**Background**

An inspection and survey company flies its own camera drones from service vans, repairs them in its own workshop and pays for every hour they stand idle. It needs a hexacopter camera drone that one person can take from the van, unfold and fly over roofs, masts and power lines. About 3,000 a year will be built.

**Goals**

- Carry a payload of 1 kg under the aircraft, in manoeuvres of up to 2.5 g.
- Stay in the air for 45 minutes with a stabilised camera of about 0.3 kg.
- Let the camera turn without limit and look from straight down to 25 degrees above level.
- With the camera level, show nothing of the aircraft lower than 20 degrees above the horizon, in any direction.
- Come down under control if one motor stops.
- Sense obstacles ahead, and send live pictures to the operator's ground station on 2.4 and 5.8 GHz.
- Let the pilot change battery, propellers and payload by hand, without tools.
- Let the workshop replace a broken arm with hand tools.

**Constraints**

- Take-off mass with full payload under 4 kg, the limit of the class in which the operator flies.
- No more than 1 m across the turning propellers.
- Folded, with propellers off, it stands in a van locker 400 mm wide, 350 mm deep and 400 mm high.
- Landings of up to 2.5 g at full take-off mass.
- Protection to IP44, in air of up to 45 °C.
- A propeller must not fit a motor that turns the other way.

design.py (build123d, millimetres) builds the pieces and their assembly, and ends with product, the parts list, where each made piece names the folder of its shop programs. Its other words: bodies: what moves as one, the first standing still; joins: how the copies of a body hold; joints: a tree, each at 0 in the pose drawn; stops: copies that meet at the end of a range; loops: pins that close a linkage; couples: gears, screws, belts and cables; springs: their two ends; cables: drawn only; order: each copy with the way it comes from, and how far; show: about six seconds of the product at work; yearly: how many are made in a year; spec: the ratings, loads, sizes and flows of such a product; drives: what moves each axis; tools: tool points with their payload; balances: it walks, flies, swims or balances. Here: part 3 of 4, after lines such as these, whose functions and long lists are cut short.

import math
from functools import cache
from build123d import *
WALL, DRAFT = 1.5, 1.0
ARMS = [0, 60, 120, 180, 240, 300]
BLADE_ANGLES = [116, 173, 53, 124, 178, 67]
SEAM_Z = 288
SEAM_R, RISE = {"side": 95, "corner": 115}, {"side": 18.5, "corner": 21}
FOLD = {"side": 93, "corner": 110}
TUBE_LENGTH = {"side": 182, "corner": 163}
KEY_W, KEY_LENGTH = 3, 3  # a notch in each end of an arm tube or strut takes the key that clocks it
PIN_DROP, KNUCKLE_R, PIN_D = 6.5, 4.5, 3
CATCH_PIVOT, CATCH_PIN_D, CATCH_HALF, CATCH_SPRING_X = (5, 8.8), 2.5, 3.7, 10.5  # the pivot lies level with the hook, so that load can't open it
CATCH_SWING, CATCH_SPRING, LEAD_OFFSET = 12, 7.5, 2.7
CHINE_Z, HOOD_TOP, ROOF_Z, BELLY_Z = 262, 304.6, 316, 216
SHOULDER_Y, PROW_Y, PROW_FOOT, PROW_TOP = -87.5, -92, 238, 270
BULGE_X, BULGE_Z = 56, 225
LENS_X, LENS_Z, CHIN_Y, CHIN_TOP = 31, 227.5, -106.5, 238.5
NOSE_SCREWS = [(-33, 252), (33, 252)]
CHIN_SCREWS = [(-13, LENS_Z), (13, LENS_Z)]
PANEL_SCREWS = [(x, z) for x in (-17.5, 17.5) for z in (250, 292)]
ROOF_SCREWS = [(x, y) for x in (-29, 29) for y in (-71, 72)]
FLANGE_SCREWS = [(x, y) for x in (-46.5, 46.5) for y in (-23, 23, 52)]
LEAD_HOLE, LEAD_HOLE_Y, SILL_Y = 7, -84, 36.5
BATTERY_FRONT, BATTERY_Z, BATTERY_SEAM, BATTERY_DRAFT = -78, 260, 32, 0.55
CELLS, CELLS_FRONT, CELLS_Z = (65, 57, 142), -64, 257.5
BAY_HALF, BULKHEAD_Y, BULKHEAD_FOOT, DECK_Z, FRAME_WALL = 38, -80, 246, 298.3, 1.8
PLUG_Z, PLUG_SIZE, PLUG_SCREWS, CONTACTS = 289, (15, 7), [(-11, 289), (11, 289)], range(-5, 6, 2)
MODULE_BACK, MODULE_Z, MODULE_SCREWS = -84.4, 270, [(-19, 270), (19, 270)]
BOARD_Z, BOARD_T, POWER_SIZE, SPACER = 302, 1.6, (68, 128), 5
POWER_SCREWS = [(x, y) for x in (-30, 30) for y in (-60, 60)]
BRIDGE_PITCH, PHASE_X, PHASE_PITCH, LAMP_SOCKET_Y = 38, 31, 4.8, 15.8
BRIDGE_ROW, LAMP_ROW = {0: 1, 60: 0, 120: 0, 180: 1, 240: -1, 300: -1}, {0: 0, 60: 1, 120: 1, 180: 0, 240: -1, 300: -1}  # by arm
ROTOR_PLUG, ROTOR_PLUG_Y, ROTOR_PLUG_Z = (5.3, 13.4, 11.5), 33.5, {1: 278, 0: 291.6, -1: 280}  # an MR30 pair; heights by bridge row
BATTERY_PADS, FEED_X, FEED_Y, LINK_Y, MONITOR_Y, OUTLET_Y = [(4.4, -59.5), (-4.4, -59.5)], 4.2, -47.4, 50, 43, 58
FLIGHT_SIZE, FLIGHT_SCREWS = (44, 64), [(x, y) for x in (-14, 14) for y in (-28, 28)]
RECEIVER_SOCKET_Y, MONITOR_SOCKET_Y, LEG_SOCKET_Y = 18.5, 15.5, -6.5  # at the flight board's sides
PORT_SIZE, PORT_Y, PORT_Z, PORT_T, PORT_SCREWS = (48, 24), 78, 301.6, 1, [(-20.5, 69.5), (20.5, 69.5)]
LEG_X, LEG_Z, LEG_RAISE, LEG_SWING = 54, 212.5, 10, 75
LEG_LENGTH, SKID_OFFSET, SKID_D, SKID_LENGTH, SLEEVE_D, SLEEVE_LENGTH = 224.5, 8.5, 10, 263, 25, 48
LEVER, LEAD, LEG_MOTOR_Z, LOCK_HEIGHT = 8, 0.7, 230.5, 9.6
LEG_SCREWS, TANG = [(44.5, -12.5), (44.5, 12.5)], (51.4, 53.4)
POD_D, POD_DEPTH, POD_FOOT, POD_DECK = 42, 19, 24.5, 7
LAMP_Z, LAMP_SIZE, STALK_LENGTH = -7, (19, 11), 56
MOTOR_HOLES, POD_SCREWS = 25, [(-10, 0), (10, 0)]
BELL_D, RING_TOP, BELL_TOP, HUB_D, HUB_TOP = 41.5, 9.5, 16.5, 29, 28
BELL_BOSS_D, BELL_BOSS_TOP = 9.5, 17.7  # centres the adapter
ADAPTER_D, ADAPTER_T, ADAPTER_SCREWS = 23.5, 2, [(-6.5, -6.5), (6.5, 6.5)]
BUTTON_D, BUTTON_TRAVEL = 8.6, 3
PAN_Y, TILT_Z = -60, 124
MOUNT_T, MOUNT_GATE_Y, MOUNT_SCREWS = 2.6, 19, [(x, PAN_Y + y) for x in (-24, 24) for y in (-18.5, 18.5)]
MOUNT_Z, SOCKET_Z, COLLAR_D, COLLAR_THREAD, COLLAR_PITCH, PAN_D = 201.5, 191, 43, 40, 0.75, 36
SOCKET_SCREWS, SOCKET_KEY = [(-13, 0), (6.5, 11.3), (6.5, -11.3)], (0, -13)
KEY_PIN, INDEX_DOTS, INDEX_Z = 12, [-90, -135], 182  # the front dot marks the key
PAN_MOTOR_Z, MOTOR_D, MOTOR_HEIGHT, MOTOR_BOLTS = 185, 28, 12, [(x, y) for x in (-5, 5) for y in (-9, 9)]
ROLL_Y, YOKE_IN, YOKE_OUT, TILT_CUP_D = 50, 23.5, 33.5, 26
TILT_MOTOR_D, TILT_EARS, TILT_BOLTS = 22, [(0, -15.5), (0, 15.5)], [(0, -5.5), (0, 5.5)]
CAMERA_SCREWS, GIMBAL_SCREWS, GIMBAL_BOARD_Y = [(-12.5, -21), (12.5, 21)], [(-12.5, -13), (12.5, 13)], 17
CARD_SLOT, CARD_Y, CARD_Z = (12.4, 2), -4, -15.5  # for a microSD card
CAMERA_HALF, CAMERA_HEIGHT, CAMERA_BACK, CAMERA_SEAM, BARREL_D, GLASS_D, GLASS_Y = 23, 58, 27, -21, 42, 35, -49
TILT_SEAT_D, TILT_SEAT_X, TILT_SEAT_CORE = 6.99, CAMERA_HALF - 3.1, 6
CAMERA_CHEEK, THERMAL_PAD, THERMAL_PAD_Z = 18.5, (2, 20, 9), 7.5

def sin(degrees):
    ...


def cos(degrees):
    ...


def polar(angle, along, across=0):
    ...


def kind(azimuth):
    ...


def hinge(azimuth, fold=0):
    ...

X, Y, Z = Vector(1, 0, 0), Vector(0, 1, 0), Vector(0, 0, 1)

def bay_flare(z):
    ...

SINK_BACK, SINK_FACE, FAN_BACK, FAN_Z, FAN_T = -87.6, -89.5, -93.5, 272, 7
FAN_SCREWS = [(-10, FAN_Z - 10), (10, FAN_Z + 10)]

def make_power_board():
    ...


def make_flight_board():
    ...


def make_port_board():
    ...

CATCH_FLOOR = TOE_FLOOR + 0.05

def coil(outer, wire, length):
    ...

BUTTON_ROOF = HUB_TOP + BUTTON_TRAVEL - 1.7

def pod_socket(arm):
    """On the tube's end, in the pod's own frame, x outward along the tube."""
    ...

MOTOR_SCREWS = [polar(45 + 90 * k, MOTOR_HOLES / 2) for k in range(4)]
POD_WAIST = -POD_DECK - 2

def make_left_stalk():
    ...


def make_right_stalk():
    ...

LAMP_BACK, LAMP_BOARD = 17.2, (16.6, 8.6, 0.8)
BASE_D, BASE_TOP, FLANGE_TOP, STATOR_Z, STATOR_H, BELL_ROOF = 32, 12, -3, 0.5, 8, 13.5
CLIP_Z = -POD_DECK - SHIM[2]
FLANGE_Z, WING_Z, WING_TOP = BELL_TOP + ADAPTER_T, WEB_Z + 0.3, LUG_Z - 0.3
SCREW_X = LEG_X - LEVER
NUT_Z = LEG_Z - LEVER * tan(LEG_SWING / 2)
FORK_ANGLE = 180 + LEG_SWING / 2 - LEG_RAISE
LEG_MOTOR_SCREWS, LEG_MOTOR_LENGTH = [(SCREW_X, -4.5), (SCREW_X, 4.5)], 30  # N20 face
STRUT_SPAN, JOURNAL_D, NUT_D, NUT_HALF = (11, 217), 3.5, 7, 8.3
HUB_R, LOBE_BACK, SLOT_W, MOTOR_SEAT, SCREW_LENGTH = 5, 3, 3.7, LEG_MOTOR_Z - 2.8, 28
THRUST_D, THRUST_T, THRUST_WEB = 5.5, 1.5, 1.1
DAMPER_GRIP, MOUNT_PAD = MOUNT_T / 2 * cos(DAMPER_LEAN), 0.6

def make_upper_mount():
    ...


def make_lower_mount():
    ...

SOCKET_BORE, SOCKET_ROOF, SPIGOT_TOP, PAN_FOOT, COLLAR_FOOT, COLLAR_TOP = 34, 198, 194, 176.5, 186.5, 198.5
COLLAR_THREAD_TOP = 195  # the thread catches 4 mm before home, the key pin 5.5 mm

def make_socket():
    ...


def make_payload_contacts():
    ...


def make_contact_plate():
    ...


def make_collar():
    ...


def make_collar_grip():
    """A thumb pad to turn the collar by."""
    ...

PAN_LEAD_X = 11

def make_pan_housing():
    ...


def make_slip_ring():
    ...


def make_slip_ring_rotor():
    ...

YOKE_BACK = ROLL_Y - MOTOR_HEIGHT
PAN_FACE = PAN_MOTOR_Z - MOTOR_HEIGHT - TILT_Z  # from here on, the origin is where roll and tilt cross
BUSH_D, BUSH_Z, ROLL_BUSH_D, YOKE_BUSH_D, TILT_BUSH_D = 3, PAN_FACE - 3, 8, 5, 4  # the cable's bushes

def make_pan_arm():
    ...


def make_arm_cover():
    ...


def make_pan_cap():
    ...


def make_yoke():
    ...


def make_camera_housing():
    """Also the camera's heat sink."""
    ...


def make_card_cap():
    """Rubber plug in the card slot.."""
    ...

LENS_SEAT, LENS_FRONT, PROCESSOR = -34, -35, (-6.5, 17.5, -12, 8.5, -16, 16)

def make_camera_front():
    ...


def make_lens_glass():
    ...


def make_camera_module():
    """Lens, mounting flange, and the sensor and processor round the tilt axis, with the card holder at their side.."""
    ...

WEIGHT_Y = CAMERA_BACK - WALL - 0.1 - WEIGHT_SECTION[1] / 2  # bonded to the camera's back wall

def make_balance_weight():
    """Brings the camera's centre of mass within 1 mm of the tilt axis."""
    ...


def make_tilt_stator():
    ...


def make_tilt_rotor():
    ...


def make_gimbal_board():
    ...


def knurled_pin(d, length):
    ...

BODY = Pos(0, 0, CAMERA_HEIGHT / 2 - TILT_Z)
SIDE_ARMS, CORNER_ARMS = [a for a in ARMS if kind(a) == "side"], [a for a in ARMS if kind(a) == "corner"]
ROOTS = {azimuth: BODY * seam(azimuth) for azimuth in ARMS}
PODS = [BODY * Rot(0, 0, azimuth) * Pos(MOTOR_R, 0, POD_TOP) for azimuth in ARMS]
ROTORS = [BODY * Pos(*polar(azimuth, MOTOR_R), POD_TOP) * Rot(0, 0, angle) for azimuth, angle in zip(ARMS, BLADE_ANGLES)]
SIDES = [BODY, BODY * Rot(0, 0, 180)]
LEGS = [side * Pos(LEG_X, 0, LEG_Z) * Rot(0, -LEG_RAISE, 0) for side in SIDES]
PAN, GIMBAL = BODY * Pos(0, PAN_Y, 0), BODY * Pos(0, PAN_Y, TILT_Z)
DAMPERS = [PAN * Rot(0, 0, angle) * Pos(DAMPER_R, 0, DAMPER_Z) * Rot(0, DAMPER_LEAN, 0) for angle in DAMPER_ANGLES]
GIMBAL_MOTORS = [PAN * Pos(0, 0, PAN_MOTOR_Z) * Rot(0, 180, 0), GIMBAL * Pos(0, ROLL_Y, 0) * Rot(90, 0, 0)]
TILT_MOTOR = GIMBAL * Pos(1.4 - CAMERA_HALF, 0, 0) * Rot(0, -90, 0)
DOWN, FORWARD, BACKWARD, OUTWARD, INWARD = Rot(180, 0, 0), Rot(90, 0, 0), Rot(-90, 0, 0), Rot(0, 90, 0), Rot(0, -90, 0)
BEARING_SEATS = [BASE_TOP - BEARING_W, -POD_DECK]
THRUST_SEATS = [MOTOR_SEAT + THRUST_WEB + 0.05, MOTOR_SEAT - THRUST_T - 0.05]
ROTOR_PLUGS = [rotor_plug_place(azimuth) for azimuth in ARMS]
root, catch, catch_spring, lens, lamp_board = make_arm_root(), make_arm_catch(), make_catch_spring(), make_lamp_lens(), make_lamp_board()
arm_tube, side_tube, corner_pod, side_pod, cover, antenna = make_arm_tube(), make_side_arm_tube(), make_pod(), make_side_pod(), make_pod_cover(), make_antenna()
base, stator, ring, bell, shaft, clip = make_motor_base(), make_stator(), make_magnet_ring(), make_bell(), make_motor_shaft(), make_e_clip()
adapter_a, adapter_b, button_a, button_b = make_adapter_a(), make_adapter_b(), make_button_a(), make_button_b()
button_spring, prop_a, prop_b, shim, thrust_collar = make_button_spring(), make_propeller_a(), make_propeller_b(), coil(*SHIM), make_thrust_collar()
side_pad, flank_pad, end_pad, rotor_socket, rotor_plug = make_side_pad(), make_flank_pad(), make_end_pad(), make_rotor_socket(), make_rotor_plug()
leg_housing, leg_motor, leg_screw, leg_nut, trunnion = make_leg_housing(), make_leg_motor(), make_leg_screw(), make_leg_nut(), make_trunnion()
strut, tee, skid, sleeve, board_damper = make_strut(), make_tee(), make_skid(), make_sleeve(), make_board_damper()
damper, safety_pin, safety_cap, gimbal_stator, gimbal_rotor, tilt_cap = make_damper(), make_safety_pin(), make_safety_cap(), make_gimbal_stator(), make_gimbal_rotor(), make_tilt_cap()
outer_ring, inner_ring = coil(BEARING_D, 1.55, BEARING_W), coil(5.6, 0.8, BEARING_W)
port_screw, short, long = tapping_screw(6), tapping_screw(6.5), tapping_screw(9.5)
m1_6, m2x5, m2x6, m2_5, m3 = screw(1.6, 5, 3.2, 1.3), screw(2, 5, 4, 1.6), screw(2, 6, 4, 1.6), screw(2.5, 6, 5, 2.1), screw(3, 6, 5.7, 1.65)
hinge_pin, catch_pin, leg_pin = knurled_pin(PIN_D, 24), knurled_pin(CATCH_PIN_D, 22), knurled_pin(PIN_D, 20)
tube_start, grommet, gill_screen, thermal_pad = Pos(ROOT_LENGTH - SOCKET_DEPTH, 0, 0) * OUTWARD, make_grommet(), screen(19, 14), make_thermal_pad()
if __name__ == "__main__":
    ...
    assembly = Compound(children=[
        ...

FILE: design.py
        BODY * Pos(0, 0, BOARD_Z) * make_power_board(),  # Power board-1
        BODY * Pos(0, 0, BOARD_Z + BOARD_T + SPACER) * make_flight_board(),  # Flight board-1
        BODY * Pos(0, PORT_Y, PORT_Z) * make_port_board(),  # Port board-1
        *[place * rotor_socket for place in ROTOR_PLUGS],  # Rotor socket
        *[place * rotor_plug for place in ROTOR_PLUGS],  # Rotor plug
        *[BODY * Pos(x, y, BOARD_Z + BOARD_T) * board_damper for x, y in FLIGHT_SCREWS],  # Board damper
        *[BODY * Pos(x, y, BOARD_Z + BOARD_T) * short for x, y in POWER_SCREWS],  # Power board screw
        *[BODY * Pos(x, y, PORT_Z + PORT_T) * port_screw for x, y in PORT_SCREWS],  # Port board screw
        *[BODY * Pos(x, y, DECK_Z + 1.3) * DOWN * long for x, y in ROOF_SCREWS],  # Roof screw
        *[BODY * Pos(x, y, CHINE_Z) * DOWN * short for x, y in FLANGE_SCREWS],  # Flange screw
        *[BODY * Pos(x, SHOULDER_Y - 0.68, z) * FORWARD * short for x, z in NOSE_SCREWS],  # Nose screw
        *[BODY * Pos(x, BULKHEAD_Y - bay_flare(z + 2), z) * BACKWARD * long for x, z in PANEL_SCREWS],  # Panel screw
        *[BODY * Pos(x, PROW_Y + WALL + 0.25, z) * BACKWARD * long for x, z in CHIN_SCREWS],  # Chin screw
        *[BODY * Pos(x, BULKHEAD_Y - 7, z) * FORWARD * short for x, z in PLUG_SCREWS],  # Plug screw
        *[BODY * Pos(x, SINK_FACE, z) * FORWARD * long for x, z in MODULE_SCREWS],  # Sink screw
        *[BODY * Pos(x, FAN_BACK - 5, z) * FORWARD * long for x, z in FAN_SCREWS],  # Fan screw
        *[ROOTS[azimuth] * root for azimuth in ARMS],  # Arm root
        *[BODY * hinge(azimuth) * Pos(0, -12, 0) * BACKWARD * hinge_pin for azimuth in ARMS],  # Hinge pin
        *[ROOTS[azimuth] * catch for azimuth in ARMS],  # Arm catch
        *[ROOTS[azimuth] * Pos(CATCH_PIVOT[0], -11, CATCH_PIVOT[1]) * BACKWARD * catch_pin for azimuth in ARMS],  # Catch pin
        *[ROOTS[azimuth] * Pos(CATCH_SPRING_X, 0, CATCH_FLOOR) * catch_spring for azimuth in ARMS],  # Catch spring
        *[ROOTS[azimuth] * tube_start * arm_tube for azimuth in CORNER_ARMS],  # Arm tube
        *[ROOTS[azimuth] * tube_start * side_tube for azimuth in SIDE_ARMS],  # Side arm tube
        *[ROOTS[azimuth] * tube_start * Pos(0, 0, KEY_LENGTH) * grommet for azimuth in ARMS],  # Grommet
        *[PODS[ARMS.index(azimuth)] * corner_pod for azimuth in CORNER_ARMS],  # Pod
        *[PODS[ARMS.index(azimuth)] * side_pod for azimuth in SIDE_ARMS],  # Side pod
        *[PODS[ARMS.index(azimuth)] * cover for azimuth in CORNER_ARMS],  # Pod cover
        PODS[0] * make_left_stalk(),  # Left stalk-1
        PODS[3] * make_right_stalk(),  # Right stalk-1
        *[place * Pos(-2, side * 13.5, 1.3 - POD_FOOT - STALK_LENGTH) * antenna for place, side in ((PODS[0], -1), (PODS[3], 1))],  # Antenna
        *[place * Pos(x, y, 2.2 - POD_FOOT) * DOWN * short for place in PODS for x, y in POD_SCREWS],  # Cover screw
        *[place * lens for place in PODS],  # Lamp lens
        *[place * Location(Plane((LAMP_BACK - LAMP_BOARD[2], 0, LAMP_Z), Y, X)) * lamp_board for place in PODS],  # Lamp board
        *[place * base for place in PODS],  # Motor base
        *[place * Pos(x, y, POD_WAIST) * DOWN * m3 for place in PODS for x, y in MOTOR_SCREWS],  # Motor screw
        *[place * stator for place in PODS],  # Stator
        *[place * Pos(0, 0, z) * outer_ring for place in PODS for z in BEARING_SEATS],  # Bearing outer ring
        *[place * Pos(0, 0, z) * inner_ring for place in PODS for z in BEARING_SEATS],  # Bearing inner ring
        *[place * shaft for place in ROTORS],  # Motor shaft
        *[place * Pos(0, 0, CLIP_Z) * shim for place in PODS],  # Shaft shim
        *[place * Pos(0, 0, CLIP_Z - 0.6) * clip for place in PODS],  # Shaft clip
        *[place * ring for place in ROTORS],  # Magnet ring
        *[place * bell for place in ROTORS],  # Bell
        *[place * adapter_a for place in ROTORS[0::2]],  # Propeller adapter A
        *[place * adapter_b for place in ROTORS[1::2]],  # Propeller adapter B
        *[place * Pos(x, y, FLANGE_Z) * m2x5 for place in ROTORS for x, y in ADAPTER_SCREWS],  # Adapter screw
        *[place * button_a for place in ROTORS[0::2]],  # Propeller button A
        *[place * button_b for place in ROTORS[1::2]],  # Propeller button B
        *[place * Pos(0, 0, BELL_BOSS_TOP) * button_spring for place in ROTORS],  # Button spring
        *[place * prop_a for place in ROTORS[0::2]],  # Propeller A
        *[place * prop_b for place in ROTORS[1::2]],  # Propeller B
        *[side * leg_housing for side in SIDES],  # Leg housing
        *[side * Pos(x, y, BULGE_Z - 2) * DOWN * long for side in SIDES for x, y in LEG_SCREWS],  # Leg housing screw
        *[side * Pos(SCREW_X, 0, LEG_MOTOR_Z) * leg_motor for side in SIDES],  # Leg motor
        *[side * Pos(SCREW_X, 0, LEG_MOTOR_Z) * leg_screw for side in SIDES],  # Lead screw
        *[side * Pos(SCREW_X, 0, z) * thrust_collar for side in SIDES for z in THRUST_SEATS],  # Thrust collar
        *[side * Pos(x, y, MOTOR_SEAT) * DOWN * m1_6 for side in SIDES for x, y in LEG_MOTOR_SCREWS],  # Leg motor screw
        *[side * Pos(SCREW_X, 0, NUT_Z) * FORWARD * leg_nut for side in SIDES],  # Barrel nut
        *[place * Pos(0, -10, 0) * BACKWARD * leg_pin for place in LEGS],  # Leg pin
        *[place * trunnion for place in LEGS],  # Trunnion
        *[place * Pos(STRUT_SPAN[0], 0, 0) * OUTWARD * strut for place in LEGS],  # Strut
        *[place * tee for place in LEGS],  # Tee
        *[place * Pos(LEG_LENGTH, 5 - SKID_LENGTH / 2, SKID_OFFSET) * BACKWARD * skid for place in LEGS],  # Skid
        *[place * Pos(LEG_LENGTH, 0, SKID_OFFSET) * end * Pos(0, 0, SKID_LENGTH / 2 - SLEEVE_LENGTH) * sleeve for place in LEGS for end in (FORWARD, BACKWARD)],  # Skid sleeve
        PAN * make_upper_mount(),  # Upper mount-1
        *[BODY * Pos(x, y, BELLY_Z - MOUNT_T - MOUNT_PAD) * DOWN * long for x, y in MOUNT_SCREWS],  # Mount screw
        PAN * make_lower_mount(),  # Lower mount-1
        *[place * damper for place in DAMPERS],  # Damper
        *[place * safety_pin for place in DAMPERS],  # Safety pin
        *[place * safety_cap for place in DAMPERS],  # Safety cap
        PAN * make_socket(),  # Payload socket-1
        *[PAN * Pos(x, y, MOUNT_Z + MOUNT_T) * m2_5 for x, y in SOCKET_SCREWS],  # Socket screw
        PAN * Pos(*SOCKET_KEY, MOUNT_Z - KEY_PIN) * knurled_pin(2, KEY_PIN),  # Key pin-1
        PAN * make_payload_contacts(),  # Payload contacts-1
        PAN * make_contact_plate(),  # Contact plate-1
        PAN * make_collar(),  # Collar-1
        PAN * make_collar_grip(),  # Collar grip-1
        PAN * make_pan_housing(),  # Pan housing-1
        *[place * gimbal_stator for place in GIMBAL_MOTORS],  # Gimbal stator
        *[place * gimbal_rotor for place in GIMBAL_MOTORS],  # Gimbal rotor
        *[place * Pos(x, y, -2) * DOWN * m2x5 for place in GIMBAL_MOTORS for x, y in MOTOR_BOLTS],  # Stator screw
        *[place * Pos(x, y, MOTOR_HEIGHT + 2) * m2x5 for place in GIMBAL_MOTORS for x, y in MOTOR_BOLTS],  # Rotor screw
        PAN * Pos(0, 0, PAN_MOTOR_Z) * make_slip_ring(),  # Slip ring-1
        PAN * Pos(0, 0, PAN_MOTOR_Z) * make_slip_ring_rotor(),  # Slip ring rotor-1
        GIMBAL * make_pan_arm(),  # Pan arm-1
        GIMBAL * Pos(0, 15, BUSH_Z) * BACKWARD * coil(BUSH_D, 0.2, 4.5),  # Cable bush-1
        GIMBAL * Pos(0, ROLL_Y, 0) * BACKWARD * coil(ROLL_BUSH_D, 0.5, 2),  # Roll bush-1
        GIMBAL * make_arm_cover(),  # Arm cover-1
        GIMBAL * Pos(0, 0, PAN_FACE - 6) * make_pan_cap(),  # Pan cap-1
        GIMBAL * make_yoke(),  # Yoke-1
        GIMBAL * Pos(0, YOKE_BACK, 0) * FORWARD * coil(YOKE_BUSH_D, 0.25, 2),  # Yoke bush-1
        GIMBAL * Pos(-YOKE_IN, 0, 0) * INWARD * coil(TILT_BUSH_D, 0.25, 2.5),  # Tilt bush-1
        *[GIMBAL * side * Pos(0, 0, YOKE_OUT) * tilt_cap for side in (INWARD, OUTWARD)],  # Tilt cap
        TILT_MOTOR * make_tilt_stator(),  # Tilt stator-1
        TILT_MOTOR * make_tilt_rotor(),  # Tilt rotor-1
        *[TILT_MOTOR * Pos(x, y, 1.2) * short for x, y in TILT_EARS],  # Tilt stator screw
        *[TILT_MOTOR * Pos(x, y, 4.4) * m2x6 for x, y in TILT_BOLTS],  # Tilt rotor screw
        GIMBAL * Pos(TILT_SEAT_X, 0, 0) * OUTWARD * coil(7, 1.2, 3),  # Tilt bearing outer ring-1
        GIMBAL * Pos(TILT_SEAT_X, 0, 0) * OUTWARD * coil(4.3, 0.65, 3),  # Tilt bearing inner ring-1
        GIMBAL * Pos(TILT_SEAT_X, 0, 0) * OUTWARD * knurled_pin(PIN_D, 6),  # Tilt pin-1
        GIMBAL * make_camera_housing(),  # Camera housing-1
        GIMBAL * make_card_cap(),  # Card cap-1
        GIMBAL * Pos(0, WEIGHT_Y, 0) * make_balance_weight(),  # Balance weight-1
        GIMBAL * make_camera_front(),  # Camera front-1
        GIMBAL * Pos(0, GLASS_Y + 1.8, 0) * FORWARD * make_lens_glass(),  # Lens glass-1
        GIMBAL * make_camera_module(),  # Camera module-1
        *[GIMBAL * Pos(PROCESSOR[1], (PROCESSOR[2] + PROCESSOR[3]) / 2, side * THERMAL_PAD_Z) * thermal_pad for side in (-1, 1)],  # Thermal pad
        GIMBAL * Pos(0, GIMBAL_BOARD_Y, 0) * FORWARD * Rot(0, 0, 180) * make_gimbal_board(),  # Gimbal board-1
        *[GIMBAL * Pos(x, GIMBAL_BOARD_Y - PORT_T, z) * FORWARD * short for x, z in GIMBAL_SCREWS],  # Gimbal board screw
        *[GIMBAL * Pos(x, CAMERA_SEAM + 2, z) * BACKWARD * long for x, z in CAMERA_SCREWS],  # Camera screw
    ])


# ---- Product ----


def point(place, x=0, y=0, z=0):
    return [round(v, 3) for v in (place * Pos(x, y, z)).position]


def way(place, x=0, y=0, z=0):
    return [round(v, 5) for v in (place * Pos(x, y, z)).position - place.position]


def copies(piece, count, group=0):
    """The names of count copies, which belong to the group-th arm, leg or motor."""
    return [f"{piece}-{group * count + k + 1}" for k in range(count)]


def put(names, direction=None, travel=20, **more):
    step = {"put": [names] if isinstance(names, str) else names, **more}
    return {**step, "from": list(direction), "travel": travel} if direction else step


def made(name, material, finish, **more):
    return {name: {"folder": name.lower().replace(" ", "_"), "material": material, "finish": finish, **more}}


def bought(name, what, finish=None, grams=None, **more):
    return {name: {"bought": what, **({"finish": finish} if finish else {}), **({"grams": grams} if grams else {}), **more}}


def thread(d, pitch, start, end, male=False):
    return {"male": male, "d": d, "pitch": pitch, "from": list(start), "to": list(end)}


ORANGE, BLACK, GREY, CARBON, DARK_METAL = "#b8401c plastic", "#1c1c1e plastic", "#333436 plastic", "#222224 paint", "#26272a anodised"
ALLOY, NYLON, SHELL = "aluminium 6061-T6", "PA6-GF30", "PC-ABS"
SCREWS = {  # those that go into metal threads have a locking patch
    "TAPPING 2.2x6": ["Port board screw"],
    "TAPPING 2.2x6.5": ["Power board screw", "Flange screw", "Nose screw", "Plug screw", "Cover screw", "Tilt stator screw", "Gimbal board screw"],
    "TAPPING 2.2x9.5": ["Roof screw", "Panel screw", "Chin screw", "Sink screw", "Fan screw", "Camera screw", "Leg housing screw", "Mount screw"],
    "ISO7045 M1.6x5": ["Leg motor screw"], "ISO7045 M2x5": ["Stator screw", "Rotor screw", "Adapter screw"], "ISO7045 M2x6": ["Tilt rotor screw"],
    "ISO7045 M2.5x6": ["Socket screw"], "ISO7380 M3x6": ["Motor screw"],
}
ROTOR_MOTOR = "frameless outrunner motor 3508, 12 slots, 14 poles, N42SH magnets, 420 rpm/V, 22.2 V 220 W"
LEG_MOTOR = "N20 gear motor 100:1, 260 rpm, 5 V 2 W, with Hall encoder and M4 x 28 lead screw shaft"
GIMBAL_MOTOR = "hollow-shaft gimbal motor 28 x 12, 0.08 N m at stall, 0.05 N m rated, with bearings, encoder and driver, 12 V 5 W"
TILT_UNIT = "hollow-shaft gimbal motor 22 x 13, 0.05 N m at stall, 0.03 N m rated, with bearings, encoder and driver, 12 V 3 W"
SLIP_RING, SAFETY_PIN = "capsule slip ring 7 mm, 12 ways, 2 A", "two-part nylon anti-drop pin 2.8 x 20 for gimbal dampers"
PIECES = [
    made("Frame", NYLON, BLACK), made("Upper shell", SHELL, ORANGE), made("Lower shell", SHELL, ORANGE), made("Top cover", SHELL, BLACK), made("Front panel", SHELL, BLACK),
    made("Chin", SHELL, ORANGE), made("Port cap", "silicone", "black rubber"), made("Status lens", "PC", "#f2f2f8 plastic"), made("Heat sink", "aluminium 6063-T6", "aluminium"),
    made("Fan duct", "silicone", "black rubber"),
    made("Battery case", "PC-ABS V0", GREY), made("Battery cap", "PC-ABS V0", GREY), *(made(pad, "foam", "#2a2a2c foam") for pad in ("Side pad", "Flank pad", "End pad", "Plug gasket")),
    *(made(board, "FR4", "green") for board in ("Power board", "Flight board", "Port board", "Lamp board", "Gimbal board")),
    made("Arm root", NYLON, ORANGE), made("Arm catch", "aluminium A380", "#b8401c paint"), made("Catch spring", "stainless steel 304", "stainless steel"),
    made("Pod", NYLON, ORANGE), made("Side pod", NYLON, ORANGE), made("Pod cover", SHELL, ORANGE), made("Left stalk", SHELL, ORANGE), made("Right stalk", SHELL, ORANGE),
    made("Lamp lens", "PC", "#f2f2f8 plastic"), made("Motor base", ALLOY, "aluminium"), made("Bell", ALLOY, DARK_METAL), made("Motor shaft", "stainless steel 303", "stainless steel"),
    *(made(f"Propeller adapter {hand}", NYLON, BLACK) for hand in "AB"), *(made(f"Propeller button {hand}", "acetal (POM)", ORANGE) for hand in "AB"),
    made("Button spring", "stainless steel 304", "stainless steel"),
    made("Propeller A", NYLON, GREY), made("Propeller B", NYLON, GREY),
    made("Leg housing", NYLON, BLACK), made("Barrel nut", "brass C360", "brass", threads=[thread(4, LEAD, (0, -NUT_D / 2, 0), (0, NUT_D / 2, 0))]),
    made("Thrust collar", "brass C360", "brass", threads=[thread(4, LEAD, (0, 0, 0), (0, 0, THRUST_T))]),
    made("Trunnion", NYLON, BLACK), made("Tee", NYLON, BLACK), made("Skid sleeve", "foam", "#2a2a2c foam"),
    made("Upper mount", NYLON, BLACK), made("Lower mount", NYLON, BLACK), made("Damper", "silicone", "#3a3b3d rubber"),
    made("Payload socket", ALLOY, DARK_METAL, threads=[thread(COLLAR_THREAD, COLLAR_PITCH, (0, 0, SOCKET_Z), (0, 0, 197.5), True)]),
    made("Collar", ALLOY, DARK_METAL, threads=[thread(COLLAR_THREAD, COLLAR_PITCH, (0, 0, COLLAR_THREAD_TOP), (0, 0, SOCKET_Z + 0.5))]), made("Collar grip", SHELL, "#6a2a2c plastic"),
    made("Pan housing", ALLOY, DARK_METAL), made("Pan arm", "aluminium A380", "#3c3d40 paint"), made("Yoke", "aluminium A380", "#3c3d40 paint"),
    made("Arm cover", SHELL, GREY), made("Pan cap", SHELL, GREY), made("Tilt cap", SHELL, GREY), made("Camera housing", "aluminium A380", "#28292b paint"), made("Camera front", SHELL, "#28292b plastic"),
    made("Balance weight", "brass C360", "brass"), made("Card cap", "silicone", "black rubber"),
    bought("Stereo camera", "stereo obstacle camera module, 62 mm base, 5 V 1 W", "#4a5058 plastic", 12),
    bought("Satellite receiver", "GNSS receiver with patch antenna and compass, 5 V 0.3 W", "#c8b89a plastic", 18),
    bought("Vision module", "vision processor and 2.4/5.8 GHz video radio module with Ethernet, 5 V 6 W", "steel", 16), bought("Fan", "fan 25 x 25 x 7, 5 V 0.5 W", BLACK, 5),
    bought("Battery plug", "anti-spark blade connector, 6 ways, 60 A, male", BLACK, 7), bought("Battery socket", "anti-spark blade connector, 6 ways, 60 A, female", BLACK, 6),
    bought("Cell pack", "lithium polymer pack 6S 22.2 V 9800 mAh with end plates, 80 A fuse, protection board, balancer and thermistor", "#b8bcc2 plastic", 995),
    *(bought(name, f"MR30 connector, 3 ways, 15 A, {half}", "yellow plastic", 1.5) for name, half in (("Rotor socket", "female"), ("Rotor plug", "male"))),
    bought("Board damper", "silicone pull-through damper 5 x 5", "blue rubber", 0.15, material="silicone"),
    bought("Arm tube", f"carbon fibre tube 12 x 10.6 x {TUBE_LENGTH['corner']}, ends notched", CARBON, 6.3, material="carbon fibre"),
    bought("Side arm tube", f"carbon fibre tube 12 x 10.6 x {TUBE_LENGTH['side']}, ends notched", CARBON, 7, material="carbon fibre"),
    bought("Strut", "carbon fibre tube 12 x 10 x 206, ends notched", CARBON, 11, material="carbon fibre"), bought("Skid", "carbon fibre tube 10 x 8 x 253", CARBON, 11, material="carbon fibre"),
    bought("Antenna", "dipole antenna 2.4/5.8 GHz with coaxial lead", "green", 2),
    bought("Stator", ROTOR_MOTOR, "copper", 42), bought("Magnet ring", ROTOR_MOTOR, "#3a3b3e paint", 16),
    bought("Bearing outer ring", "BEARING 684"), bought("Bearing inner ring", "BEARING 684"), bought("Shaft clip", "DIN6799 3.2"),
    bought("Shaft shim", "shim washer 4 x 5 x 0.5", "stainless steel", material="stainless steel 304"),
    bought("Tilt bearing outer ring", "BEARING 683"), bought("Tilt bearing inner ring", "BEARING 683"),
    *(bought(pin, f"knurled pin {size}", "stainless steel", material="stainless steel 303") for pin, size in (("Hinge pin", "3 x 24"), ("Catch pin", "2.5 x 22"), ("Leg pin", "3 x 20"), ("Tilt pin", "3 x 6"), ("Key pin", "2 x 12"))),
    bought("Grommet", "rubber cable grommet 11.4 x 6", "black rubber", 0.5, material="rubber"), bought("Belly grommet", "rubber grommet 7 x 3.8 for a 1.5 wall", "black rubber", 0.2, material="rubber"),
    *(bought(name, f"nylon sleeve {size}", "white plastic", 0.03) for name, size in (("Cable bush", "3 x 2.6 x 4.5"), ("Roll bush", "8 x 7 x 2"), ("Yoke bush", "5 x 4.5 x 2"), ("Tilt bush", "4 x 3.5 x 2.5"))),
    *(bought(name, f"etched vent screen {size} x 0.2, slots 0.8", "blackened steel", material="stainless steel 304") for name, size in (("Front screen", "30 x 30"), ("Gill screen", "19 x 14"))),
    bought("Leg motor", LEG_MOTOR, "steel", 11, threads=[thread(1.6, 0.35, (0, y, 0), (0, y, 3.5)) for _, y in LEG_MOTOR_SCREWS]),
    bought("Lead screw", LEG_MOTOR, "stainless steel", 2.3, threads=[thread(4, LEAD, (0, 0, -SCREW_LENGTH), (0, 0, -0.1), True)]),
    bought("Safety pin", SAFETY_PIN, BLACK, 0.2), bought("Safety cap", SAFETY_PIN, BLACK, 0.1),
    bought("Payload contacts", "spring-pin connector, 12 ways, 2 A", BLACK, 2), bought("Contact plate", "pad connector, 12 ways, 2 A", BLACK, 2.5),
    bought("Gimbal stator", GIMBAL_MOTOR, BLACK, 18, threads=[thread(2, 0.4, (x, y, 0), (x, y, 3.6)) for x, y in MOTOR_BOLTS]),
    bought("Gimbal rotor", GIMBAL_MOTOR, BLACK, 14, threads=[thread(2, 0.4, (x, y, MOTOR_HEIGHT), (x, y, MOTOR_HEIGHT - 3.6)) for x, y in MOTOR_BOLTS]),
    bought("Tilt stator", TILT_UNIT, BLACK, 17), bought("Tilt rotor", TILT_UNIT, BLACK, 5, threads=[thread(2, 0.4, (x, y, 1.9), (x, y, -2.6)) for x, y in TILT_BOLTS]),
    bought("Slip ring", SLIP_RING, BLACK, 2), bought("Slip ring rotor", SLIP_RING, BLACK, 1),
    bought("Lens glass", "coated window 35 x 1.5", "#55642a paint", 3.6, material="glass"), bought("Camera module", "20 MP camera module with 23 mm lens, video encoder, Ethernet and microSD slot, 5 V 3 W", BLACK, 62),
    bought("Thermal pad", "soft silicone thermal gap pad 20 x 9 x 2, 3 W/mK, one side tacky, one with a slip film", "#8a8f98 rubber", 1, material="silicone"),
    *(bought(name, size, "black steel") for size, names in SCREWS.items() for name in names),
]

CELL_PADS = copies("Side pad", 2) + copies("Flank pad", 2) + copies("End pad", 2)
bodies, joints, stops, springs, couples, loops, drives, cables = {"frame": []}, [], [], [], [], [], [], []
joins = [
    ["Top cover-1", "Upper shell-1", "glue"], ["Satellite receiver-1", "Top cover-1", "glue"], ["Status lens-1", "Top cover-1", "glue"], ["Belly grommet-1", "Lower shell-1", "snap"],
    ["Front screen-1", "Front panel-1", "glue"], *([name, "Upper shell-1", "glue"] for name in copies("Gill screen", 2)), ["Fan duct-1", "Fan-1", "press"],
    ["Battery cap-1", "Battery case-1", "weld"],  # ultrasonic; the energy director melts away and isn't drawn
    *([name, "Cell pack-1", "glue"] for name in CELL_PADS), ["Battery socket-1", "Battery case-1", "glue"], ["Plug gasket-1", "Frame-1", "glue"],
    ["Battery cap-1", "Lower shell-1", "snap"],  # the battery slides out aft when its two pads are squeezed; it is listed with the frame
    *([name, board, "snap"] for name in copies("Board damper", 4) for board in ("Power board-1", "Flight board-1")),
    *([name, mount, "snap"] for name in copies("Damper", 4) for mount in ("Upper mount-1", "Lower mount-1")),
    *([f"Safety pin-{n}", f"{other}-{n}", "press"] for n in range(1, 5) for other in ("Damper", "Safety cap")),
    ["Payload contacts-1", "Payload socket-1", "glue"], ["Contact plate-1", "Pan housing-1", "glue"], ["Slip ring-1", "Pan housing-1", "glue"], ["Slip ring rotor-1", "Gimbal rotor-1", "glue"],
    ["Key pin-1", "Payload socket-1", "press"], ["Collar grip-1", "Collar-1", "glue"], ["Cable bush-1", "Pan arm-1", "glue"], ["Roll bush-1", "Pan arm-1", "glue"], ["Yoke bush-1", "Yoke-1", "glue"], ["Tilt bush-1", "Yoke-1", "glue"],
    ["Arm cover-1", "Pan arm-1", "glue"], ["Pan cap-1", "Pan arm-1", "glue"], ["Tilt cap-1", "Yoke-1", "glue"], ["Tilt cap-2", "Yoke-1", "glue"],  # with an adhesive that peels for service
    ["Tilt pin-1", "Yoke-1", "press"], ["Tilt bearing outer ring-1", "Camera housing-1", "press"],
    ["Tilt bearing inner ring-1", "Tilt pin-1", "press"],  # a light push fit, so that this bearing floats
    ["Lens glass-1", "Camera front-1", "glue"], ["Camera module-1", "Camera front-1", "glue"], ["Balance weight-1", "Camera housing-1", "glue"],
    *([name, "Camera module-1", "glue"] for name in copies("Thermal pad", 2)),
]
UP, BELOW, FRONT, BEHIND, LEFT, RIGHT = (0, 0, 1), (0, 0, -1), (0, -1, 0), (0, 1, 0), (1, 0, 0), (-1, 0, 0)
order = [
    put("Frame-1"), put("Battery plug-1", FRONT), put(copies("Plug screw", 2), FRONT), put("Plug gasket-1", BEHIND, 200),
    put("Vision module-1", FRONT), put("Heat sink-1", FRONT), put(copies("Sink screw", 2), FRONT),
    put("Fan-1", FRONT), put(copies("Fan screw", 2), FRONT),
    {"group": "boards", "steps": [put("Power board-1"), put(copies("Board damper", 4), UP), put("Flight board-1", UP)]},
    put("@boards", UP), put(copies("Power board screw", 4), UP), put("Port board-1", UP), put(copies("Port board screw", 2), UP),
    {"group": "chin", "steps": [put("Chin-1"), put("Stereo camera-1", BEHIND, 45)]},
    {"group": "belly", "steps": [put("Lower shell-1"), put("Belly grommet-1", BELOW), put("@chin", FRONT, 45), put(copies("Chin screw", 2), BEHIND, 200)]},
    put("@belly", BELOW, 70), put(copies("Flange screw", 6), BELOW, 60), put(copies("Nose screw", 2), FRONT, 30),
]
arm_steps, pin_steps, last_steps, drawn_out = [], [], [], {}
FITTED_LATER = ("Hinge pin", "Catch", "Propeller", "Adapter", "Button")
bodies["port cap"] = ["Port cap-1"]
joints.append({"name": "port cap", "type": "slide", "on": "frame", "moves": "port cap", "at": point(BODY, 0, 92, PORT_Z + 3), "axis": BEHIND, "range": [0, 20], "loose": True,
               "holds_by": ["Port cap-1", "Upper shell-1"]})

# Supply rails: 22.2 V from the cell pack, 13 A in hover and 60 A at full thrust, through the blade connector and 6 mm2 leads, to the power board. There three 3 A step-down converters give
#   5 V for the avionics alone: flight board, satellite receiver, vision module, fan and stereo camera, 1.7 A in all;
#   5 V auxiliary: leg motors 1.2 A, lamps 0.36 A at most behind a resettable fuse, USB outlet 0.9 A, 2.5 A in all;
#   12 V for the gimbal, 2 A. The XT30 outlet takes 2 A at battery voltage through a fuse. 3.3 V is made on each board.
# Rotors 1 to 6: a three-phase bridge each on the power board, 10 A peak, by a pigtail, an MR30 plug and a three-core lead through hinge and tube. They have no brakes or encoders.
#   Each driver reports speed and faults to the flight board through the monitor lead; the board's test fixture writes its settings by I2C.
# Lamps: a pair in each tube. Antennas: coaxial leads from the vision module through the side tubes.
# Leg motors: an H-bridge each on the flight board. Their encoders end the travel and prove the down-lock; a shunt cuts the motor off at 0.6 A on a finger, and finds home.
# Vision module, fan, stereo camera, satellite receiver and port board: supply and data, each by a lead whose cores are drawn as one; each leg motor's six are drawn as two
# Gimbal: 12 V and commands through contacts and slip ring to the gimbal board; each motor has its own driver and encoder on that bus.
# Video: two Ethernet pairs from the camera, across the gimbal board, through slip ring and contacts to the vision module's radio. The camera records on its own card.
# Stop: the flight board disables the six bridges on the ground station's command; pulling the battery isolates all.
BOARD_TOP = BOARD_Z + BOARD_T
POWER_PLUG, FLIGHT_PLUG, PORT_PLUG, UNDER_BOARD = BOARD_TOP + 4.2, BOARD_TOP + SPACER + BOARD_T + 1.5, PORT_Z + PORT_T + 4.2, DECK_Z + 1.8
GIMBAL_PLUG = GIMBAL_BOARD_Y - PORT_T - 4.2
PHASE_D = 3.2
LOOP_START, LOOP_TOP, LOOP_BEND, LOOP_DIVE = {"side": 54, "corner": 77}, 300.6, 3 * PHASE_D, 122  # the leads' service loop behind each fold
LOOP_SHIFT, LOOP_STEPS = 3.8, 12  # a corner arm's loop starts off centre, where the slanting wall of the bay leaves it room
PHASE_WAYS = {  # by bridge row: from the board to the rotor's socket, and from its plug to the arm's tongue
    1: ([(36.5, 41, 304.5), (42.5, 46, 300.3), (47, 51, 292), (45, 52, 283), (43, 49, 278.6)], [(44, 18, 279), (47, 14.5, 285), (47.5, 12.5, 295), (46.5, 7.5, 300.4)]),
    0: ([(37, 4, 304.5), (41.8, 11, 300.8), (42.6, 15, 295), (42.6, 18.5, 292)], [(42.7, 49, 292.5), (42.8, 53, 297), (42, 59, 300.6)]),
    -1: ([(36.5, -34, 304.5), (42.3, -26, 300.6), (43.5, -17, 294), (43.5, -15, 286), (43, -18, 281)], [(43, -49, 281.5), (43.5, -52.5, 288), (43, -54, 297), (42, -59, 300.6)])}
MODULE_Y, FLIGHT_EDGE = (MODULE_BACK + SINK_BACK) / 2, FLIGHT_SIZE[0] / 2 - 0.8


def run(*points, on="frame", place=BODY):
    return [(on, Vector(point(place, *at))) for at in points]


def cable(d, colour, *runs):
    """A lead through the points of its runs, heading at each point midway between the way it came and the way it goes."""
    held, points = zip(*(stop for stretch in runs for stop in stretch))
    steps = [(b - a).normalized() for a, b in zip(points, points[1:])]
    headings = [(a + b).normalized() for a, b in zip(steps[:1] + steps, steps + steps[-1:])]
    cables.append({"d": d, "finish": f"{colour} rubber", "through": [[body, [round(v, 2) for v in at], [round(v, 3) for v in heading]] for body, at, heading in zip(held, points, headings)]})

@cache
def service_loop(arm):
    """(radius, z) along three tangent bends: down behind the frame's wall, round above the lower shell, and on to the tube's axis."""
    with BuildLine() as loop:
        dive = JernArc((LOOP_START[arm], LOOP_TOP), X, LOOP_BEND, -LOOP_DIVE)
        centre = (dive @ 1) * 2 - dive.arc_center
        above_axis = polar(-RISE[arm], centre.X - SEAM_R[arm], centre.Y - SEAM_Z)[1]
        climb = math.degrees(math.acos((LOOP_BEND + above_axis) / (2 * LOOP_BEND)))
        bight = JernArc(dive @ 1, dive % 1, LOOP_BEND, LOOP_DIVE + RISE[arm] + climb)
        JernArc(bight @ 1, bight % 1, LOOP_BEND, -climb)
    return [(at.X, at.Y) for at in (loop.wire() @ (k / LOOP_STEPS) for k in range(LOOP_STEPS + 1))]


def down_the_nose(side, z, y=MODULE_Y):
    """From the deck over the bulkhead, and down beside the vision module to its socket at z."""
    return run((side * 21, -76, UNDER_BOARD + 0.6), (side * 23, -82, UNDER_BOARD + 0.2), (side * 24.5, y, 294), (side * 25, y, z + 4), (side * 22, MODULE_Y, z))


for (x, y), colour in zip(BATTERY_PADS, ("red", "black")):
    cable(1, colour, run((x, CELLS_FRONT, 284), (x, CELLS_FRONT - 2.5, 286), (x, BATTERY_FRONT + 9, PLUG_Z)))  # a copper strap 7 wide
    cable(4.4, colour, run((x, BULKHEAD_Y - 9, PLUG_Z), (x, -96, 292), (x, -96, 301), (x, -85, 307), (x, -70, 310), (x, y - 2, 308), (x, y, BOARD_TOP)))
cable(1.2, "white", run((0, LINK_Y, POWER_PLUG), (0, LINK_Y - 3, FLIGHT_PLUG - 0.5), (0, 39, FLIGHT_PLUG), (0, 31.2, FLIGHT_PLUG)))
cable(1.2, "white", run((-3, MONITOR_Y, POWER_PLUG), (-7, MONITOR_Y - 1, 310.5), (-21, 37, FLIGHT_PLUG), (-26, 27, FLIGHT_PLUG), (-26, MONITOR_SOCKET_Y + 3, FLIGHT_PLUG), (-FLIGHT_EDGE, MONITOR_SOCKET_Y, FLIGHT_PLUG)))
cable(1.2, "white", run((FLIGHT_EDGE, RECEIVER_SOCKET_Y, FLIGHT_PLUG), (26, RECEIVER_SOCKET_Y + 3, FLIGHT_PLUG), (25, 34, FLIGHT_PLUG), (12, 46, 312.6), (10, 52.5, 313)))
cable(1.6, "red", run((0, OUTLET_Y, POWER_PLUG), (-2, OUTLET_Y + 2, 309.8), (-10, 68, 309.4), (-11.8, PORT_Y - 8, PORT_PLUG)))
cable(1.2, "blue", run((5, PORT_Y - 8, PORT_PLUG), (6, 68, 307.5), (8, 65, 305), (9, 64.9, 302), (11, 62, UNDER_BOARD), (20, 45, UNDER_BOARD), (20, -60, UNDER_BOARD)), down_the_nose(1, 280))
cable(1.6, "red", run((-FEED_X, FEED_Y, POWER_PLUG), (-6, FEED_Y - 3, 310.5), (-8.2, -58, 310.5), (-12, -68, 305)), down_the_nose(-1, 280))
cable(1.2, "white", run((-5, -31.2, FLIGHT_PLUG), (-7, -40, FLIGHT_PLUG), (-20, -50, 310), (-21, -66, 306)), down_the_nose(-1, 276))
cable(1, "red", run((12.5, FAN_BACK - 3.5, 279), (19, -96, 279), (24, -91, 277), (24, -87, 275), (22, MODULE_Y, 274)))
cable(1.4, "blue", run((0, PROW_Y, LENS_Z), (0, -88, LENS_Z + 1), (0, MODULE_Y, 238), (0, MODULE_Y, MODULE_Z - 14)))
for d, colour, x, start in ((1.8, "red", 1, [(FEED_X, FEED_Y, POWER_PLUG), (6, FEED_Y - 3, 310.5), (8.2, -58, 310.5), (12, -68, 305)]),
                            (1.2, "white", -1, [(5, -31.2, FLIGHT_PLUG), (7, -40, FLIGHT_PLUG), (20, -50, 310), (21, -66, 306)])):
    cable(d, colour, run(*start, (22, -78, 301.5), (25 + x, -84, 297), (24, -84, 275), (23.6, -84, 256), (22, -84, 243), (8 + x, -84, 229), (0.8 * x, LEAD_HOLE_Y + 0.4, 221), (0.8 * x, LEAD_HOLE_Y + 0.4, 214),
                         (x, -74, 208.5), (x, PAN_Y - 2, 206.5), (x, PAN_Y, MOUNT_Z)))
cable(1.4, "blue", run((-8, MODULE_Y, MODULE_Z - 14), (-8, MODULE_Y, 243), (-5, MODULE_Y, 230), (-0.4, LEAD_HOLE_Y - 1, 221), (-0.4, LEAD_HOLE_Y - 1, 214), (-2.5, -78, 207.5), (-3, PAN_Y - 6, 206.5), (-3, PAN_Y - 3, MOUNT_Z)))

for k, azimuth in enumerate(ARMS):
    n, arm, rotor, on_side = k + 1, f"arm {k + 1}", f"rotor {k + 1}", kind(azimuth) == "side"
    root_place, pod_place, rotor_place = ROOTS[azimuth], PODS[k], ROTORS[k]
    m = (SIDE_ARMS if on_side else CORNER_ARMS).index(azimuth) + 1
    tube_name, pod_name = (f"Side arm tube-{m}", f"Side pod-{m}") if on_side else (f"Arm tube-{m}", f"Pod-{m}")
    cover_name = ("Left stalk-1", "Right stalk-1")[m - 1] if on_side else f"Pod cover-{m}"
    prop_name, adapter_name, button_name = (f"{piece} {'AB'[k % 2]}-{k // 2 + 1}" for piece in ("Propeller", "Propeller adapter", "Propeller button"))
    aerial, plug_place = [f"Antenna-{m}"] if on_side else [], ROTOR_PLUGS[k]
    outers, inners = copies("Bearing outer ring", 2, k), copies("Bearing inner ring", 2, k)
    bodies[arm] = [tube_name, pod_name, cover_name, *aerial, *outers, *copies("Motor screw", 4, k), *copies("Cover screw", 2, k),
                   *(f"{piece}-{n}" for piece in ("Arm root", "Grommet", "Hinge pin", "Catch pin", "Catch spring", "Lamp lens", "Lamp board", "Motor base", "Stator"))]
    bodies[rotor] = [prop_name, adapter_name, *inners, *copies("Adapter screw", 2, k), *(f"{piece}-{n}" for piece in ("Motor shaft", "Shaft shim", "Shaft clip", "Magnet ring", "Bell", "Button spring"))]
    bodies[f"catch {n}"], bodies[f"button {n}"] = [f"Arm catch-{n}"], [button_name]
    joins += [[tube_name, f"Arm root-{n}", "glue"], [tube_name, pod_name, "glue"], [f"Grommet-{n}", tube_name, "press"], [f"Hinge pin-{n}", f"Arm root-{n}", "press"], [f"Catch pin-{n}", f"Arm root-{n}", "press"],
              [f"Lamp lens-{n}", pod_name, "glue"], [f"Lamp board-{n}", f"Lamp lens-{n}", "glue"], [f"Stator-{n}", f"Motor base-{n}", "glue"], [f"Magnet ring-{n}", f"Bell-{n}", "glue"],
              [f"Motor shaft-{n}", f"Bell-{n}", "press"], [f"Shaft clip-{n}", f"Motor shaft-{n}", "snap"], *([name, cover_name, "glue"] for name in aerial),
              *([name, f"Motor base-{n}", "press"] for name in outers), *([name, f"Motor shaft-{n}", "press"] for name in inners),
              [f"Rotor socket-{n}", "Frame-1", "glue"], [f"Rotor plug-{n}", f"Rotor socket-{n}", "press"]]
    first = {f"catch {n}": CATCH_SWING, rotor: (azimuth + 90 - BLADE_ANGLES[k]) % 180, **({f"leg {m}": LEG_SWING} if on_side else {})}
    joints += [
        {"name": f"fold {n}", "type": "hinge", "on": "frame", "moves": arm, "at": point(BODY * hinge(azimuth)), "axis": way(root_place, y=1), "range": [0, FOLD[kind(azimuth)]],
         "after": first, "lifted": True, "holds_by": [f"Arm catch-{n}", "Frame-1"]},
        {"name": f"catch {n}", "type": "hinge", "on": arm, "moves": f"catch {n}", "at": point(root_place, CATCH_PIVOT[0], 0, CATCH_PIVOT[1]), "axis": way(root_place, y=1), "range": [0, CATCH_SWING]},
        {"name": rotor, "type": "hinge", "on": arm, "moves": rotor, "at": point(pod_place), "axis": UP},
        {"name": f"button {n}", "type": "slide", "on": rotor, "moves": f"button {n}", "at": point(pod_place, z=HUB_TOP), "axis": BELOW, "range": [0, BUTTON_TRAVEL]}]
    stops += [{"joint": f"fold {n}", "at": at, "between": [f"Arm root-{n}", "Frame-1"]} for at in (0, FOLD[kind(azimuth)])]
    stops += [{"joint": f"catch {n}", "at": at, "between": [f"Arm catch-{n}", f"Arm root-{n}"]} for at in (0, CATCH_SWING)]
    stops += [{"joint": f"button {n}", "at": at, "between": [button_name, other]} for at, other in ((0, adapter_name), (BUTTON_TRAVEL, f"Bell-{n}"))]
    springs += [{"copy": f"Catch spring-{n}", "from": [arm, point(root_place, CATCH_SPRING_X, 0, CATCH_FLOOR)], "to": [f"catch {n}", point(root_place, CATCH_SPRING_X, 0, CATCH_FLOOR + CATCH_SPRING)]},
                {"copy": f"Button spring-{n}", "from": [rotor, point(pod_place, z=BELL_BOSS_TOP)], "to": [f"button {n}", point(pod_place, z=BUTTON_ROOF)]}]
    drives.append({"joint": rotor, "by": [f"Stator-{n}", f"Magnet ring-{n}"], "rated": 0.11, "peak": 0.22, "speed": 7100 * 6, "brake": False})
    outward, sideways, radial, out = way(root_place, x=1), way(root_place, y=1), way(pod_place, x=1), math.copysign(1, cos(azimuth))
    drawn_out.update(dict.fromkeys([name for name in bodies[arm] + bodies[rotor] if not name.startswith(FITTED_LATER)], way(root_place, x=12)))
    arm_steps += [
        {"group": f"bell {n}", "steps": [put(f"Bell-{n}"), put(f"Motor shaft-{n}", BELOW), put(f"Magnet ring-{n}", BELOW, 25)]},
        # The shaft is pressed into the upper bearing while a tube anvil backs its inner ring through the empty lower seat.
        # The lower bearing follows under a flat punch on both rings, with the base's flange in a collet and the shaft's top on a stop.
        {"group": f"motor {n}", "steps": [put(f"Motor base-{n}"), put([outers[0], inners[0]], UP), put(f"Stator-{n}", UP), put(f"@bell {n}", UP, 30), put([outers[1], inners[1]], BELOW),
                                          put(f"Shaft shim-{n}", BELOW), put(f"Shaft clip-{n}", way(pod_place, x=-1), 25)]},
        {"group": f"lamp {n}", "steps": [put(f"Lamp lens-{n}"), put(f"Lamp board-{n}", way(pod_place, x=-1))]},
        *([{"group": f"stalk {m}", "steps": [put(cover_name), put(aerial, UP, 80)]}] if on_side else []),
        {"group": arm, "steps": [put(tube_name), put(f"Grommet-{n}", way(root_place, x=-1)), put(f"Arm root-{n}", way(root_place, x=-1), 30), put(pod_name, outward, 30), put(f"@lamp {n}", radial), put(f"@motor {n}", UP), put(copies("Motor screw", 4, k), BELOW),
                                 put(f"@stalk {m}" if on_side else cover_name, BELOW), put(copies("Cover screw", 2, k), BELOW)]},
        put(f"@{arm}", outward), put(f"Rotor socket-{n}", (out, 0, 0)), put(f"Rotor plug-{n}", path=[way(plug_place, z=6.5), [out * 20, 0, 0]])]
    pin_steps += [put(f"Hinge pin-{n}", sideways, 26), put(f"Catch spring-{n}", way(root_place, z=1)),
                  put(f"Arm catch-{n}", path=[way(root_place, z=1.7), way(root_place, 8, 0, 2), way(root_place, z=20)]), put(f"Catch pin-{n}", sideways, 24)]
    # The pilot presses the propeller over the lugs, which sinks the button, and turns it a quarter. Bells and propellers are balanced before they are fitted.
    last_steps += [{"group": f"adapter {n}", "steps": [put(adapter_name), put(button_name, BELOW)]}, put(f"Button spring-{n}", UP), put(f"@adapter {n}", UP), put(copies("Adapter screw", 2, k), UP),
                   put(prop_name, UP, turn={"at": point(pod_place), "axis": UP, "angle": 90 * (-1) ** k}, aside={button_name: [0, 0, -BUTTON_TRAVEL]})]

    flat, row = BODY * Rot(0, 0, azimuth), BRIDGE_ROW[azimuth]
    socket_place, sill = pod_place * pod_socket(kind(azimuth)), LOOP_START[kind(azimuth)]
    lamp_y, sill_y, stalk_side = LAMP_ROW[azimuth] * BRIDGE_PITCH + out * LAMP_SOCKET_Y, sill * sin(azimuth), -out
    lamp_side = -out if azimuth > 180 else out  # in a corner arm, toward the bay's wall
    shift = 0 if on_side else -lamp_side * LOOP_SHIFT

    def through_arm(y):
        """Over the frame's wall, in a loop between the cheeks that still hangs slack at full fold, over the hinge pin, then along the tube."""
        return [*run(*((r, y + shift * (1 - step / LOOP_STEPS), z) for step, (r, z) in enumerate(service_loop(kind(azimuth)))), place=flat),
                *run((4, y, 0), (16, y, 0), on=arm, place=root_place), *run((-20, y, 0), (-3, y, 0), on=arm, place=socket_place)]

    pigtail, lead = ([(out * x, y, z) for x, y, z in points] for points in PHASE_WAYS[row])
    cable(PHASE_D, "black", run((out * PHASE_X, row * BRIDGE_PITCH, BOARD_TOP + 1.6), *pigtail), run((0, 0, -ROTOR_PLUG[2]), place=plug_place))
    cable(PHASE_D, "black", run((0, 0, ROTOR_PLUG[2]), place=plug_place), run(*lead), through_arm(0), run((-17.8, 0, -7), (-17.5, 0, -3), (-15.5, 0, STATOR_Z - 1.9), on=arm, place=pod_place))
    cable(1.2, "red", run((out * (PHASE_X + 2.2), lamp_y, BOARD_TOP + 1.5), (out * 37, lamp_y + 0.1 * (sill_y - lamp_y), 304.4), (out * 39.5, lamp_y + 0.6 * (sill_y - lamp_y), 301.4)), through_arm(LEAD_OFFSET * lamp_side),
          run((-17, 3.2 * lamp_side, -9), (-13, 5 * lamp_side, -13), (0, 5.4, -15), (12, 5.4, -13), (15, 5.4, -10.5), (LAMP_BACK - LAMP_BOARD[2], 5.4, LAMP_Z - 1.8), on=arm, place=pod_place))
    if on_side:
        cable(1.1, "grey", down_the_nose(out, 271, MODULE_Y - 1.5)[::-1], run((out * 22, -60, UNDER_BOARD), (out * 23, -18, UNDER_BOARD), (out * 36, -4, UNDER_BOARD)), through_arm(LEAD_OFFSET * stalk_side),
              run((-17, 3.2 * stalk_side, -9), (-12, 8 * stalk_side, -13), (-4, 13 * stalk_side, -16), (-2, 13.5 * stalk_side, -21.2), on=arm, place=pod_place))
        for colour, gap in (("red", 0.6), ("black", -0.6)):
            cable(1.2, colour, run((out * FLIGHT_EDGE, LEG_SOCKET_Y, FLIGHT_PLUG), (out * 28, LEG_SOCKET_Y, 309.8), (out * 37, LEG_SOCKET_Y + 1, 306.5), (out * 43.5, -4, 299), (out * 45, -3, 285),
                                   (out * SCREW_X, 0, LEG_MOTOR_Z + LEG_MOTOR_LENGTH), place=BODY * Pos(0, gap, 0)))

for k, (side, leg_place) in enumerate(zip(SIDES, LEGS)):
    n, leg = k + 1, f"leg {k + 1}"
    sleeves, collars, hinge_axis = copies("Skid sleeve", 2, k), copies("Thrust collar", 2, k), way(side, y=1)
    bodies[leg] = [*sleeves, *(f"{piece}-{n}" for piece in ("Trunnion", "Strut", "Tee", "Skid"))]
    bodies[f"lead screw {n}"], bodies[f"nut {n}"] = [f"Lead screw-{n}", *collars], [f"Barrel nut-{n}"]
    joins += [[f"Strut-{n}", f"Trunnion-{n}", "glue"], [f"Strut-{n}", f"Tee-{n}", "glue"], [f"Skid-{n}", f"Tee-{n}", "glue"], [f"Leg pin-{n}", f"Leg housing-{n}", "press"],
              *([name, f"Skid-{n}", "press"] for name in sleeves), *([name, f"Lead screw-{n}", "glue"] for name in collars)]
    joints += [{"name": leg, "type": "hinge", "on": "frame", "moves": leg, "at": point(leg_place), "axis": hinge_axis, "range": [0, LEG_SWING], "lifted": True},
               {"name": f"nut {n}", "type": "slide", "on": "frame", "moves": f"nut {n}", "at": point(side, SCREW_X, 0, NUT_Z), "axis": UP, "range": [0, 2 * (LEG_Z - NUT_Z)]},
               {"name": f"lead screw {n}", "type": "hinge", "on": "frame", "moves": f"lead screw {n}", "at": point(side, SCREW_X, 0, LEG_MOTOR_Z), "axis": BELOW}]
    # The nut runs 3.5 mm further than its range, off the slot and up the trunnion's flat, where it locks the lowered leg; only the swing is listed
    stops += [{"joint": leg, "at": at, "between": [f"Trunnion-{n}", f"Leg housing-{n}"]} for at in (0, LEG_SWING)]
    loops.append({"type": "slot", "between": [leg, f"nut {n}"], "at": point(side, SCREW_X, 0, NUT_Z), "axis": hinge_axis, "along": way(leg_place, cos(FORK_ANGLE), 0, sin(FORK_ANGLE))})
    couples.append({"follows": f"lead screw {n}", "drive": f"nut {n}", "ratio": 360 / LEAD, "between": [f"Lead screw-{n}", f"Barrel nut-{n}"]})
    drives.append({"joint": leg, "by": [f"Leg motor-{n}", f"Lead screw-{n}"], "rated": 0.5, "peak": 1, "speed": 17, "brake": False})
    order += [{"group": leg, "steps": [
        {"group": f"leg motor {n}", "steps": [put([f"Leg motor-{n}", f"Lead screw-{n}"]), put(collars[0], BELOW, 30)]},  # both collars are set with thread lock
        put(f"Leg housing-{n}"), put(f"@leg motor {n}", UP, 70), put(collars[1], BELOW, 30), put(copies("Leg motor screw", 2, k), BELOW, 30),
        {"group": f"fork {n}", "steps": [put(f"Trunnion-{n}"), put(f"Barrel nut-{n}", way(leg_place, cos(FORK_ANGLE), 0, sin(FORK_ANGLE)), 10)]},
        put(f"@fork {n}", BELOW, 25),  # the motor runs, and draws nut and fork in together
        put(f"Leg pin-{n}", hinge_axis, 22),
        put(f"Strut-{n}", way(leg_place, x=1), 25), put(f"Tee-{n}", way(leg_place, x=1), 25), put(f"Skid-{n}", hinge_axis, 150),
        put(sleeves[0], way(side, y=-1), 50), put(sleeves[1], hinge_axis, 50)]},
        put(f"@{leg}", BELOW, 60), put(copies("Leg housing screw", 2, k), BELOW, 30)]

bodies["pan arm"] = ["Pan arm-1", "Arm cover-1", "Pan cap-1", "Cable bush-1", "Roll bush-1", "Gimbal rotor-1", "Slip ring rotor-1", "Gimbal stator-2", *copies("Rotor screw", 4), *copies("Stator screw", 4, 1)]
bodies["yoke"] = ["Yoke-1", "Yoke bush-1", "Tilt bush-1", "Gimbal rotor-2", "Tilt rotor-1", "Tilt pin-1", "Tilt bearing inner ring-1", *copies("Rotor screw", 4, 1), *copies("Tilt cap", 2), *copies("Tilt rotor screw", 2)]
bodies["camera"] = ["Camera housing-1", "Camera front-1", "Lens glass-1", "Camera module-1", "Gimbal board-1", "Balance weight-1", "Tilt stator-1", "Tilt bearing outer ring-1",
                    *copies("Tilt stator screw", 2), *copies("Gimbal board screw", 2), *copies("Camera screw", 2), *copies("Thermal pad", 2)]
bodies["card cap"] = ["Card cap-1"]
joints += [{"name": "pan", "type": "hinge", "on": "frame", "moves": "pan arm", "at": point(GIMBAL, z=PAN_FACE), "axis": UP},
           {"name": "roll", "type": "hinge", "on": "pan arm", "moves": "yoke", "at": point(GIMBAL, y=YOKE_BACK), "axis": BEHIND, "range": [-40, 40]},
           {"name": "tilt", "type": "hinge", "on": "yoke", "moves": "camera", "at": point(GIMBAL), "axis": RIGHT, "range": [-90, 30]},
           {"name": "card cap", "type": "slide", "on": "camera", "moves": "card cap", "at": point(GIMBAL, CAMERA_HALF, CARD_Y, CARD_Z), "axis": LEFT, "range": [0, 20], "loose": True,
            "holds_by": ["Card cap-1", "Camera housing-1"]}]
drives += [{"joint": "pan", "by": ["Gimbal stator-1", "Gimbal rotor-1"], "rated": 0.05, "peak": 0.08, "speed": 120, "brake": False},
           {"joint": "roll", "by": ["Gimbal stator-2", "Gimbal rotor-2"], "rated": 0.05, "peak": 0.08, "speed": 120, "brake": False},
           {"joint": "tilt", "by": ["Tilt rotor-1", "Tilt stator-1"], "rated": 0.03, "peak": 0.05, "speed": 120, "brake": False}]
cable(1.2, "red", run((PAN_LEAD_X, 0, SPIGOT_TOP - 1), (PAN_LEAD_X, 0, PAN_MOTOR_Z), place=PAN))
channel = [(0, 0, PAN_FACE), (0, 1.5, BUSH_Z + 0.2), (0, 8, BUSH_Z - 0.3), (0, 15, BUSH_Z), (0, 20, BUSH_Z), (0, 34, 37), (0, 52, 19.5), (0, 53.5, 11), (0, 53.3, 3), (0, ROLL_Y, 0.5)]
for colour, gap in (("red", 0.95), ("black", -0.95)):  # the loom's branch to the roll motor
    cable(0.5, colour, run((1.5 * gap, 0, PAN_FACE), (1.5 * gap, 0.5, BUSH_Z - 0.3), (1.5 * gap, 8, BUSH_Z - 0.8), *((x, y, z + gap) for x, y, z in channel[3:7]),
                           (2 * gap, 53.5, 11), (2 * gap, 53.3, 4), (gap, ROLL_Y, 2.4), (gap, ROLL_Y - 2, 3.3), on="pan arm", place=GIMBAL))
slot = [(0, YOKE_BACK + 1, 0), (-1, 35.4, 0), (-7, 34.7, -1), (-20, 34.8, -1), (-27.6, 28.6, -1), (-28.6, 22, -1), (-28.6, 11, 0), (-28.4, 2, 0), (-25, 0, 0)]
for colour, gap in (("red", 0.6), ("black", -0.6)):  # ten fine cores for supply, commands, motor bus and video, drawn as two bundles
    cable(2, colour, run((2 * gap, 0, SPIGOT_TOP - 1), (2 * gap, 0, PAN_MOTOR_Z + 3), place=PAN))
    cable(1.2, colour, run(*channel, on="pan arm", place=GIMBAL * Pos(gap, 0, 0)), run(*slot, on="yoke", place=GIMBAL * Pos(0, 0, gap)),
          run((-12, 0, gap), (-8.8, 3, 2 + gap), (-8.4, 8.5, 7 + gap), (-4, 10.2, 11 + gap), (gap + 2, GIMBAL_PLUG, 12.6), on="camera", place=GIMBAL))
cable(1.2, "red", run((-10.4, GIMBAL_PLUG, 12.6), (-9.6, 7, 12.6), (-8, 1, 11), (-8, -3, 8.5), (-10.6, -4, 7), on="camera", place=GIMBAL))
cable(1.2, "white", run((-2, GIMBAL_PLUG, -12.6), (-2, PROCESSOR[3], -12.6), on="camera", place=GIMBAL))
order += [
    {"group": "mount", "steps": [put("Upper mount-1"), *(put(f"Damper-{k + 1}", way(place, z=-1)) for k, place in enumerate(DAMPERS)),
                                 *(put(f"Safety pin-{k + 1}", way(place, z=1), 25) for k, place in enumerate(DAMPERS))]},
    put("@mount", BELOW), put(copies("Mount screw", 4), BELOW, 30),
    {"group": "keyed socket", "steps": [put("Payload socket-1"), put("Key pin-1", UP)]},
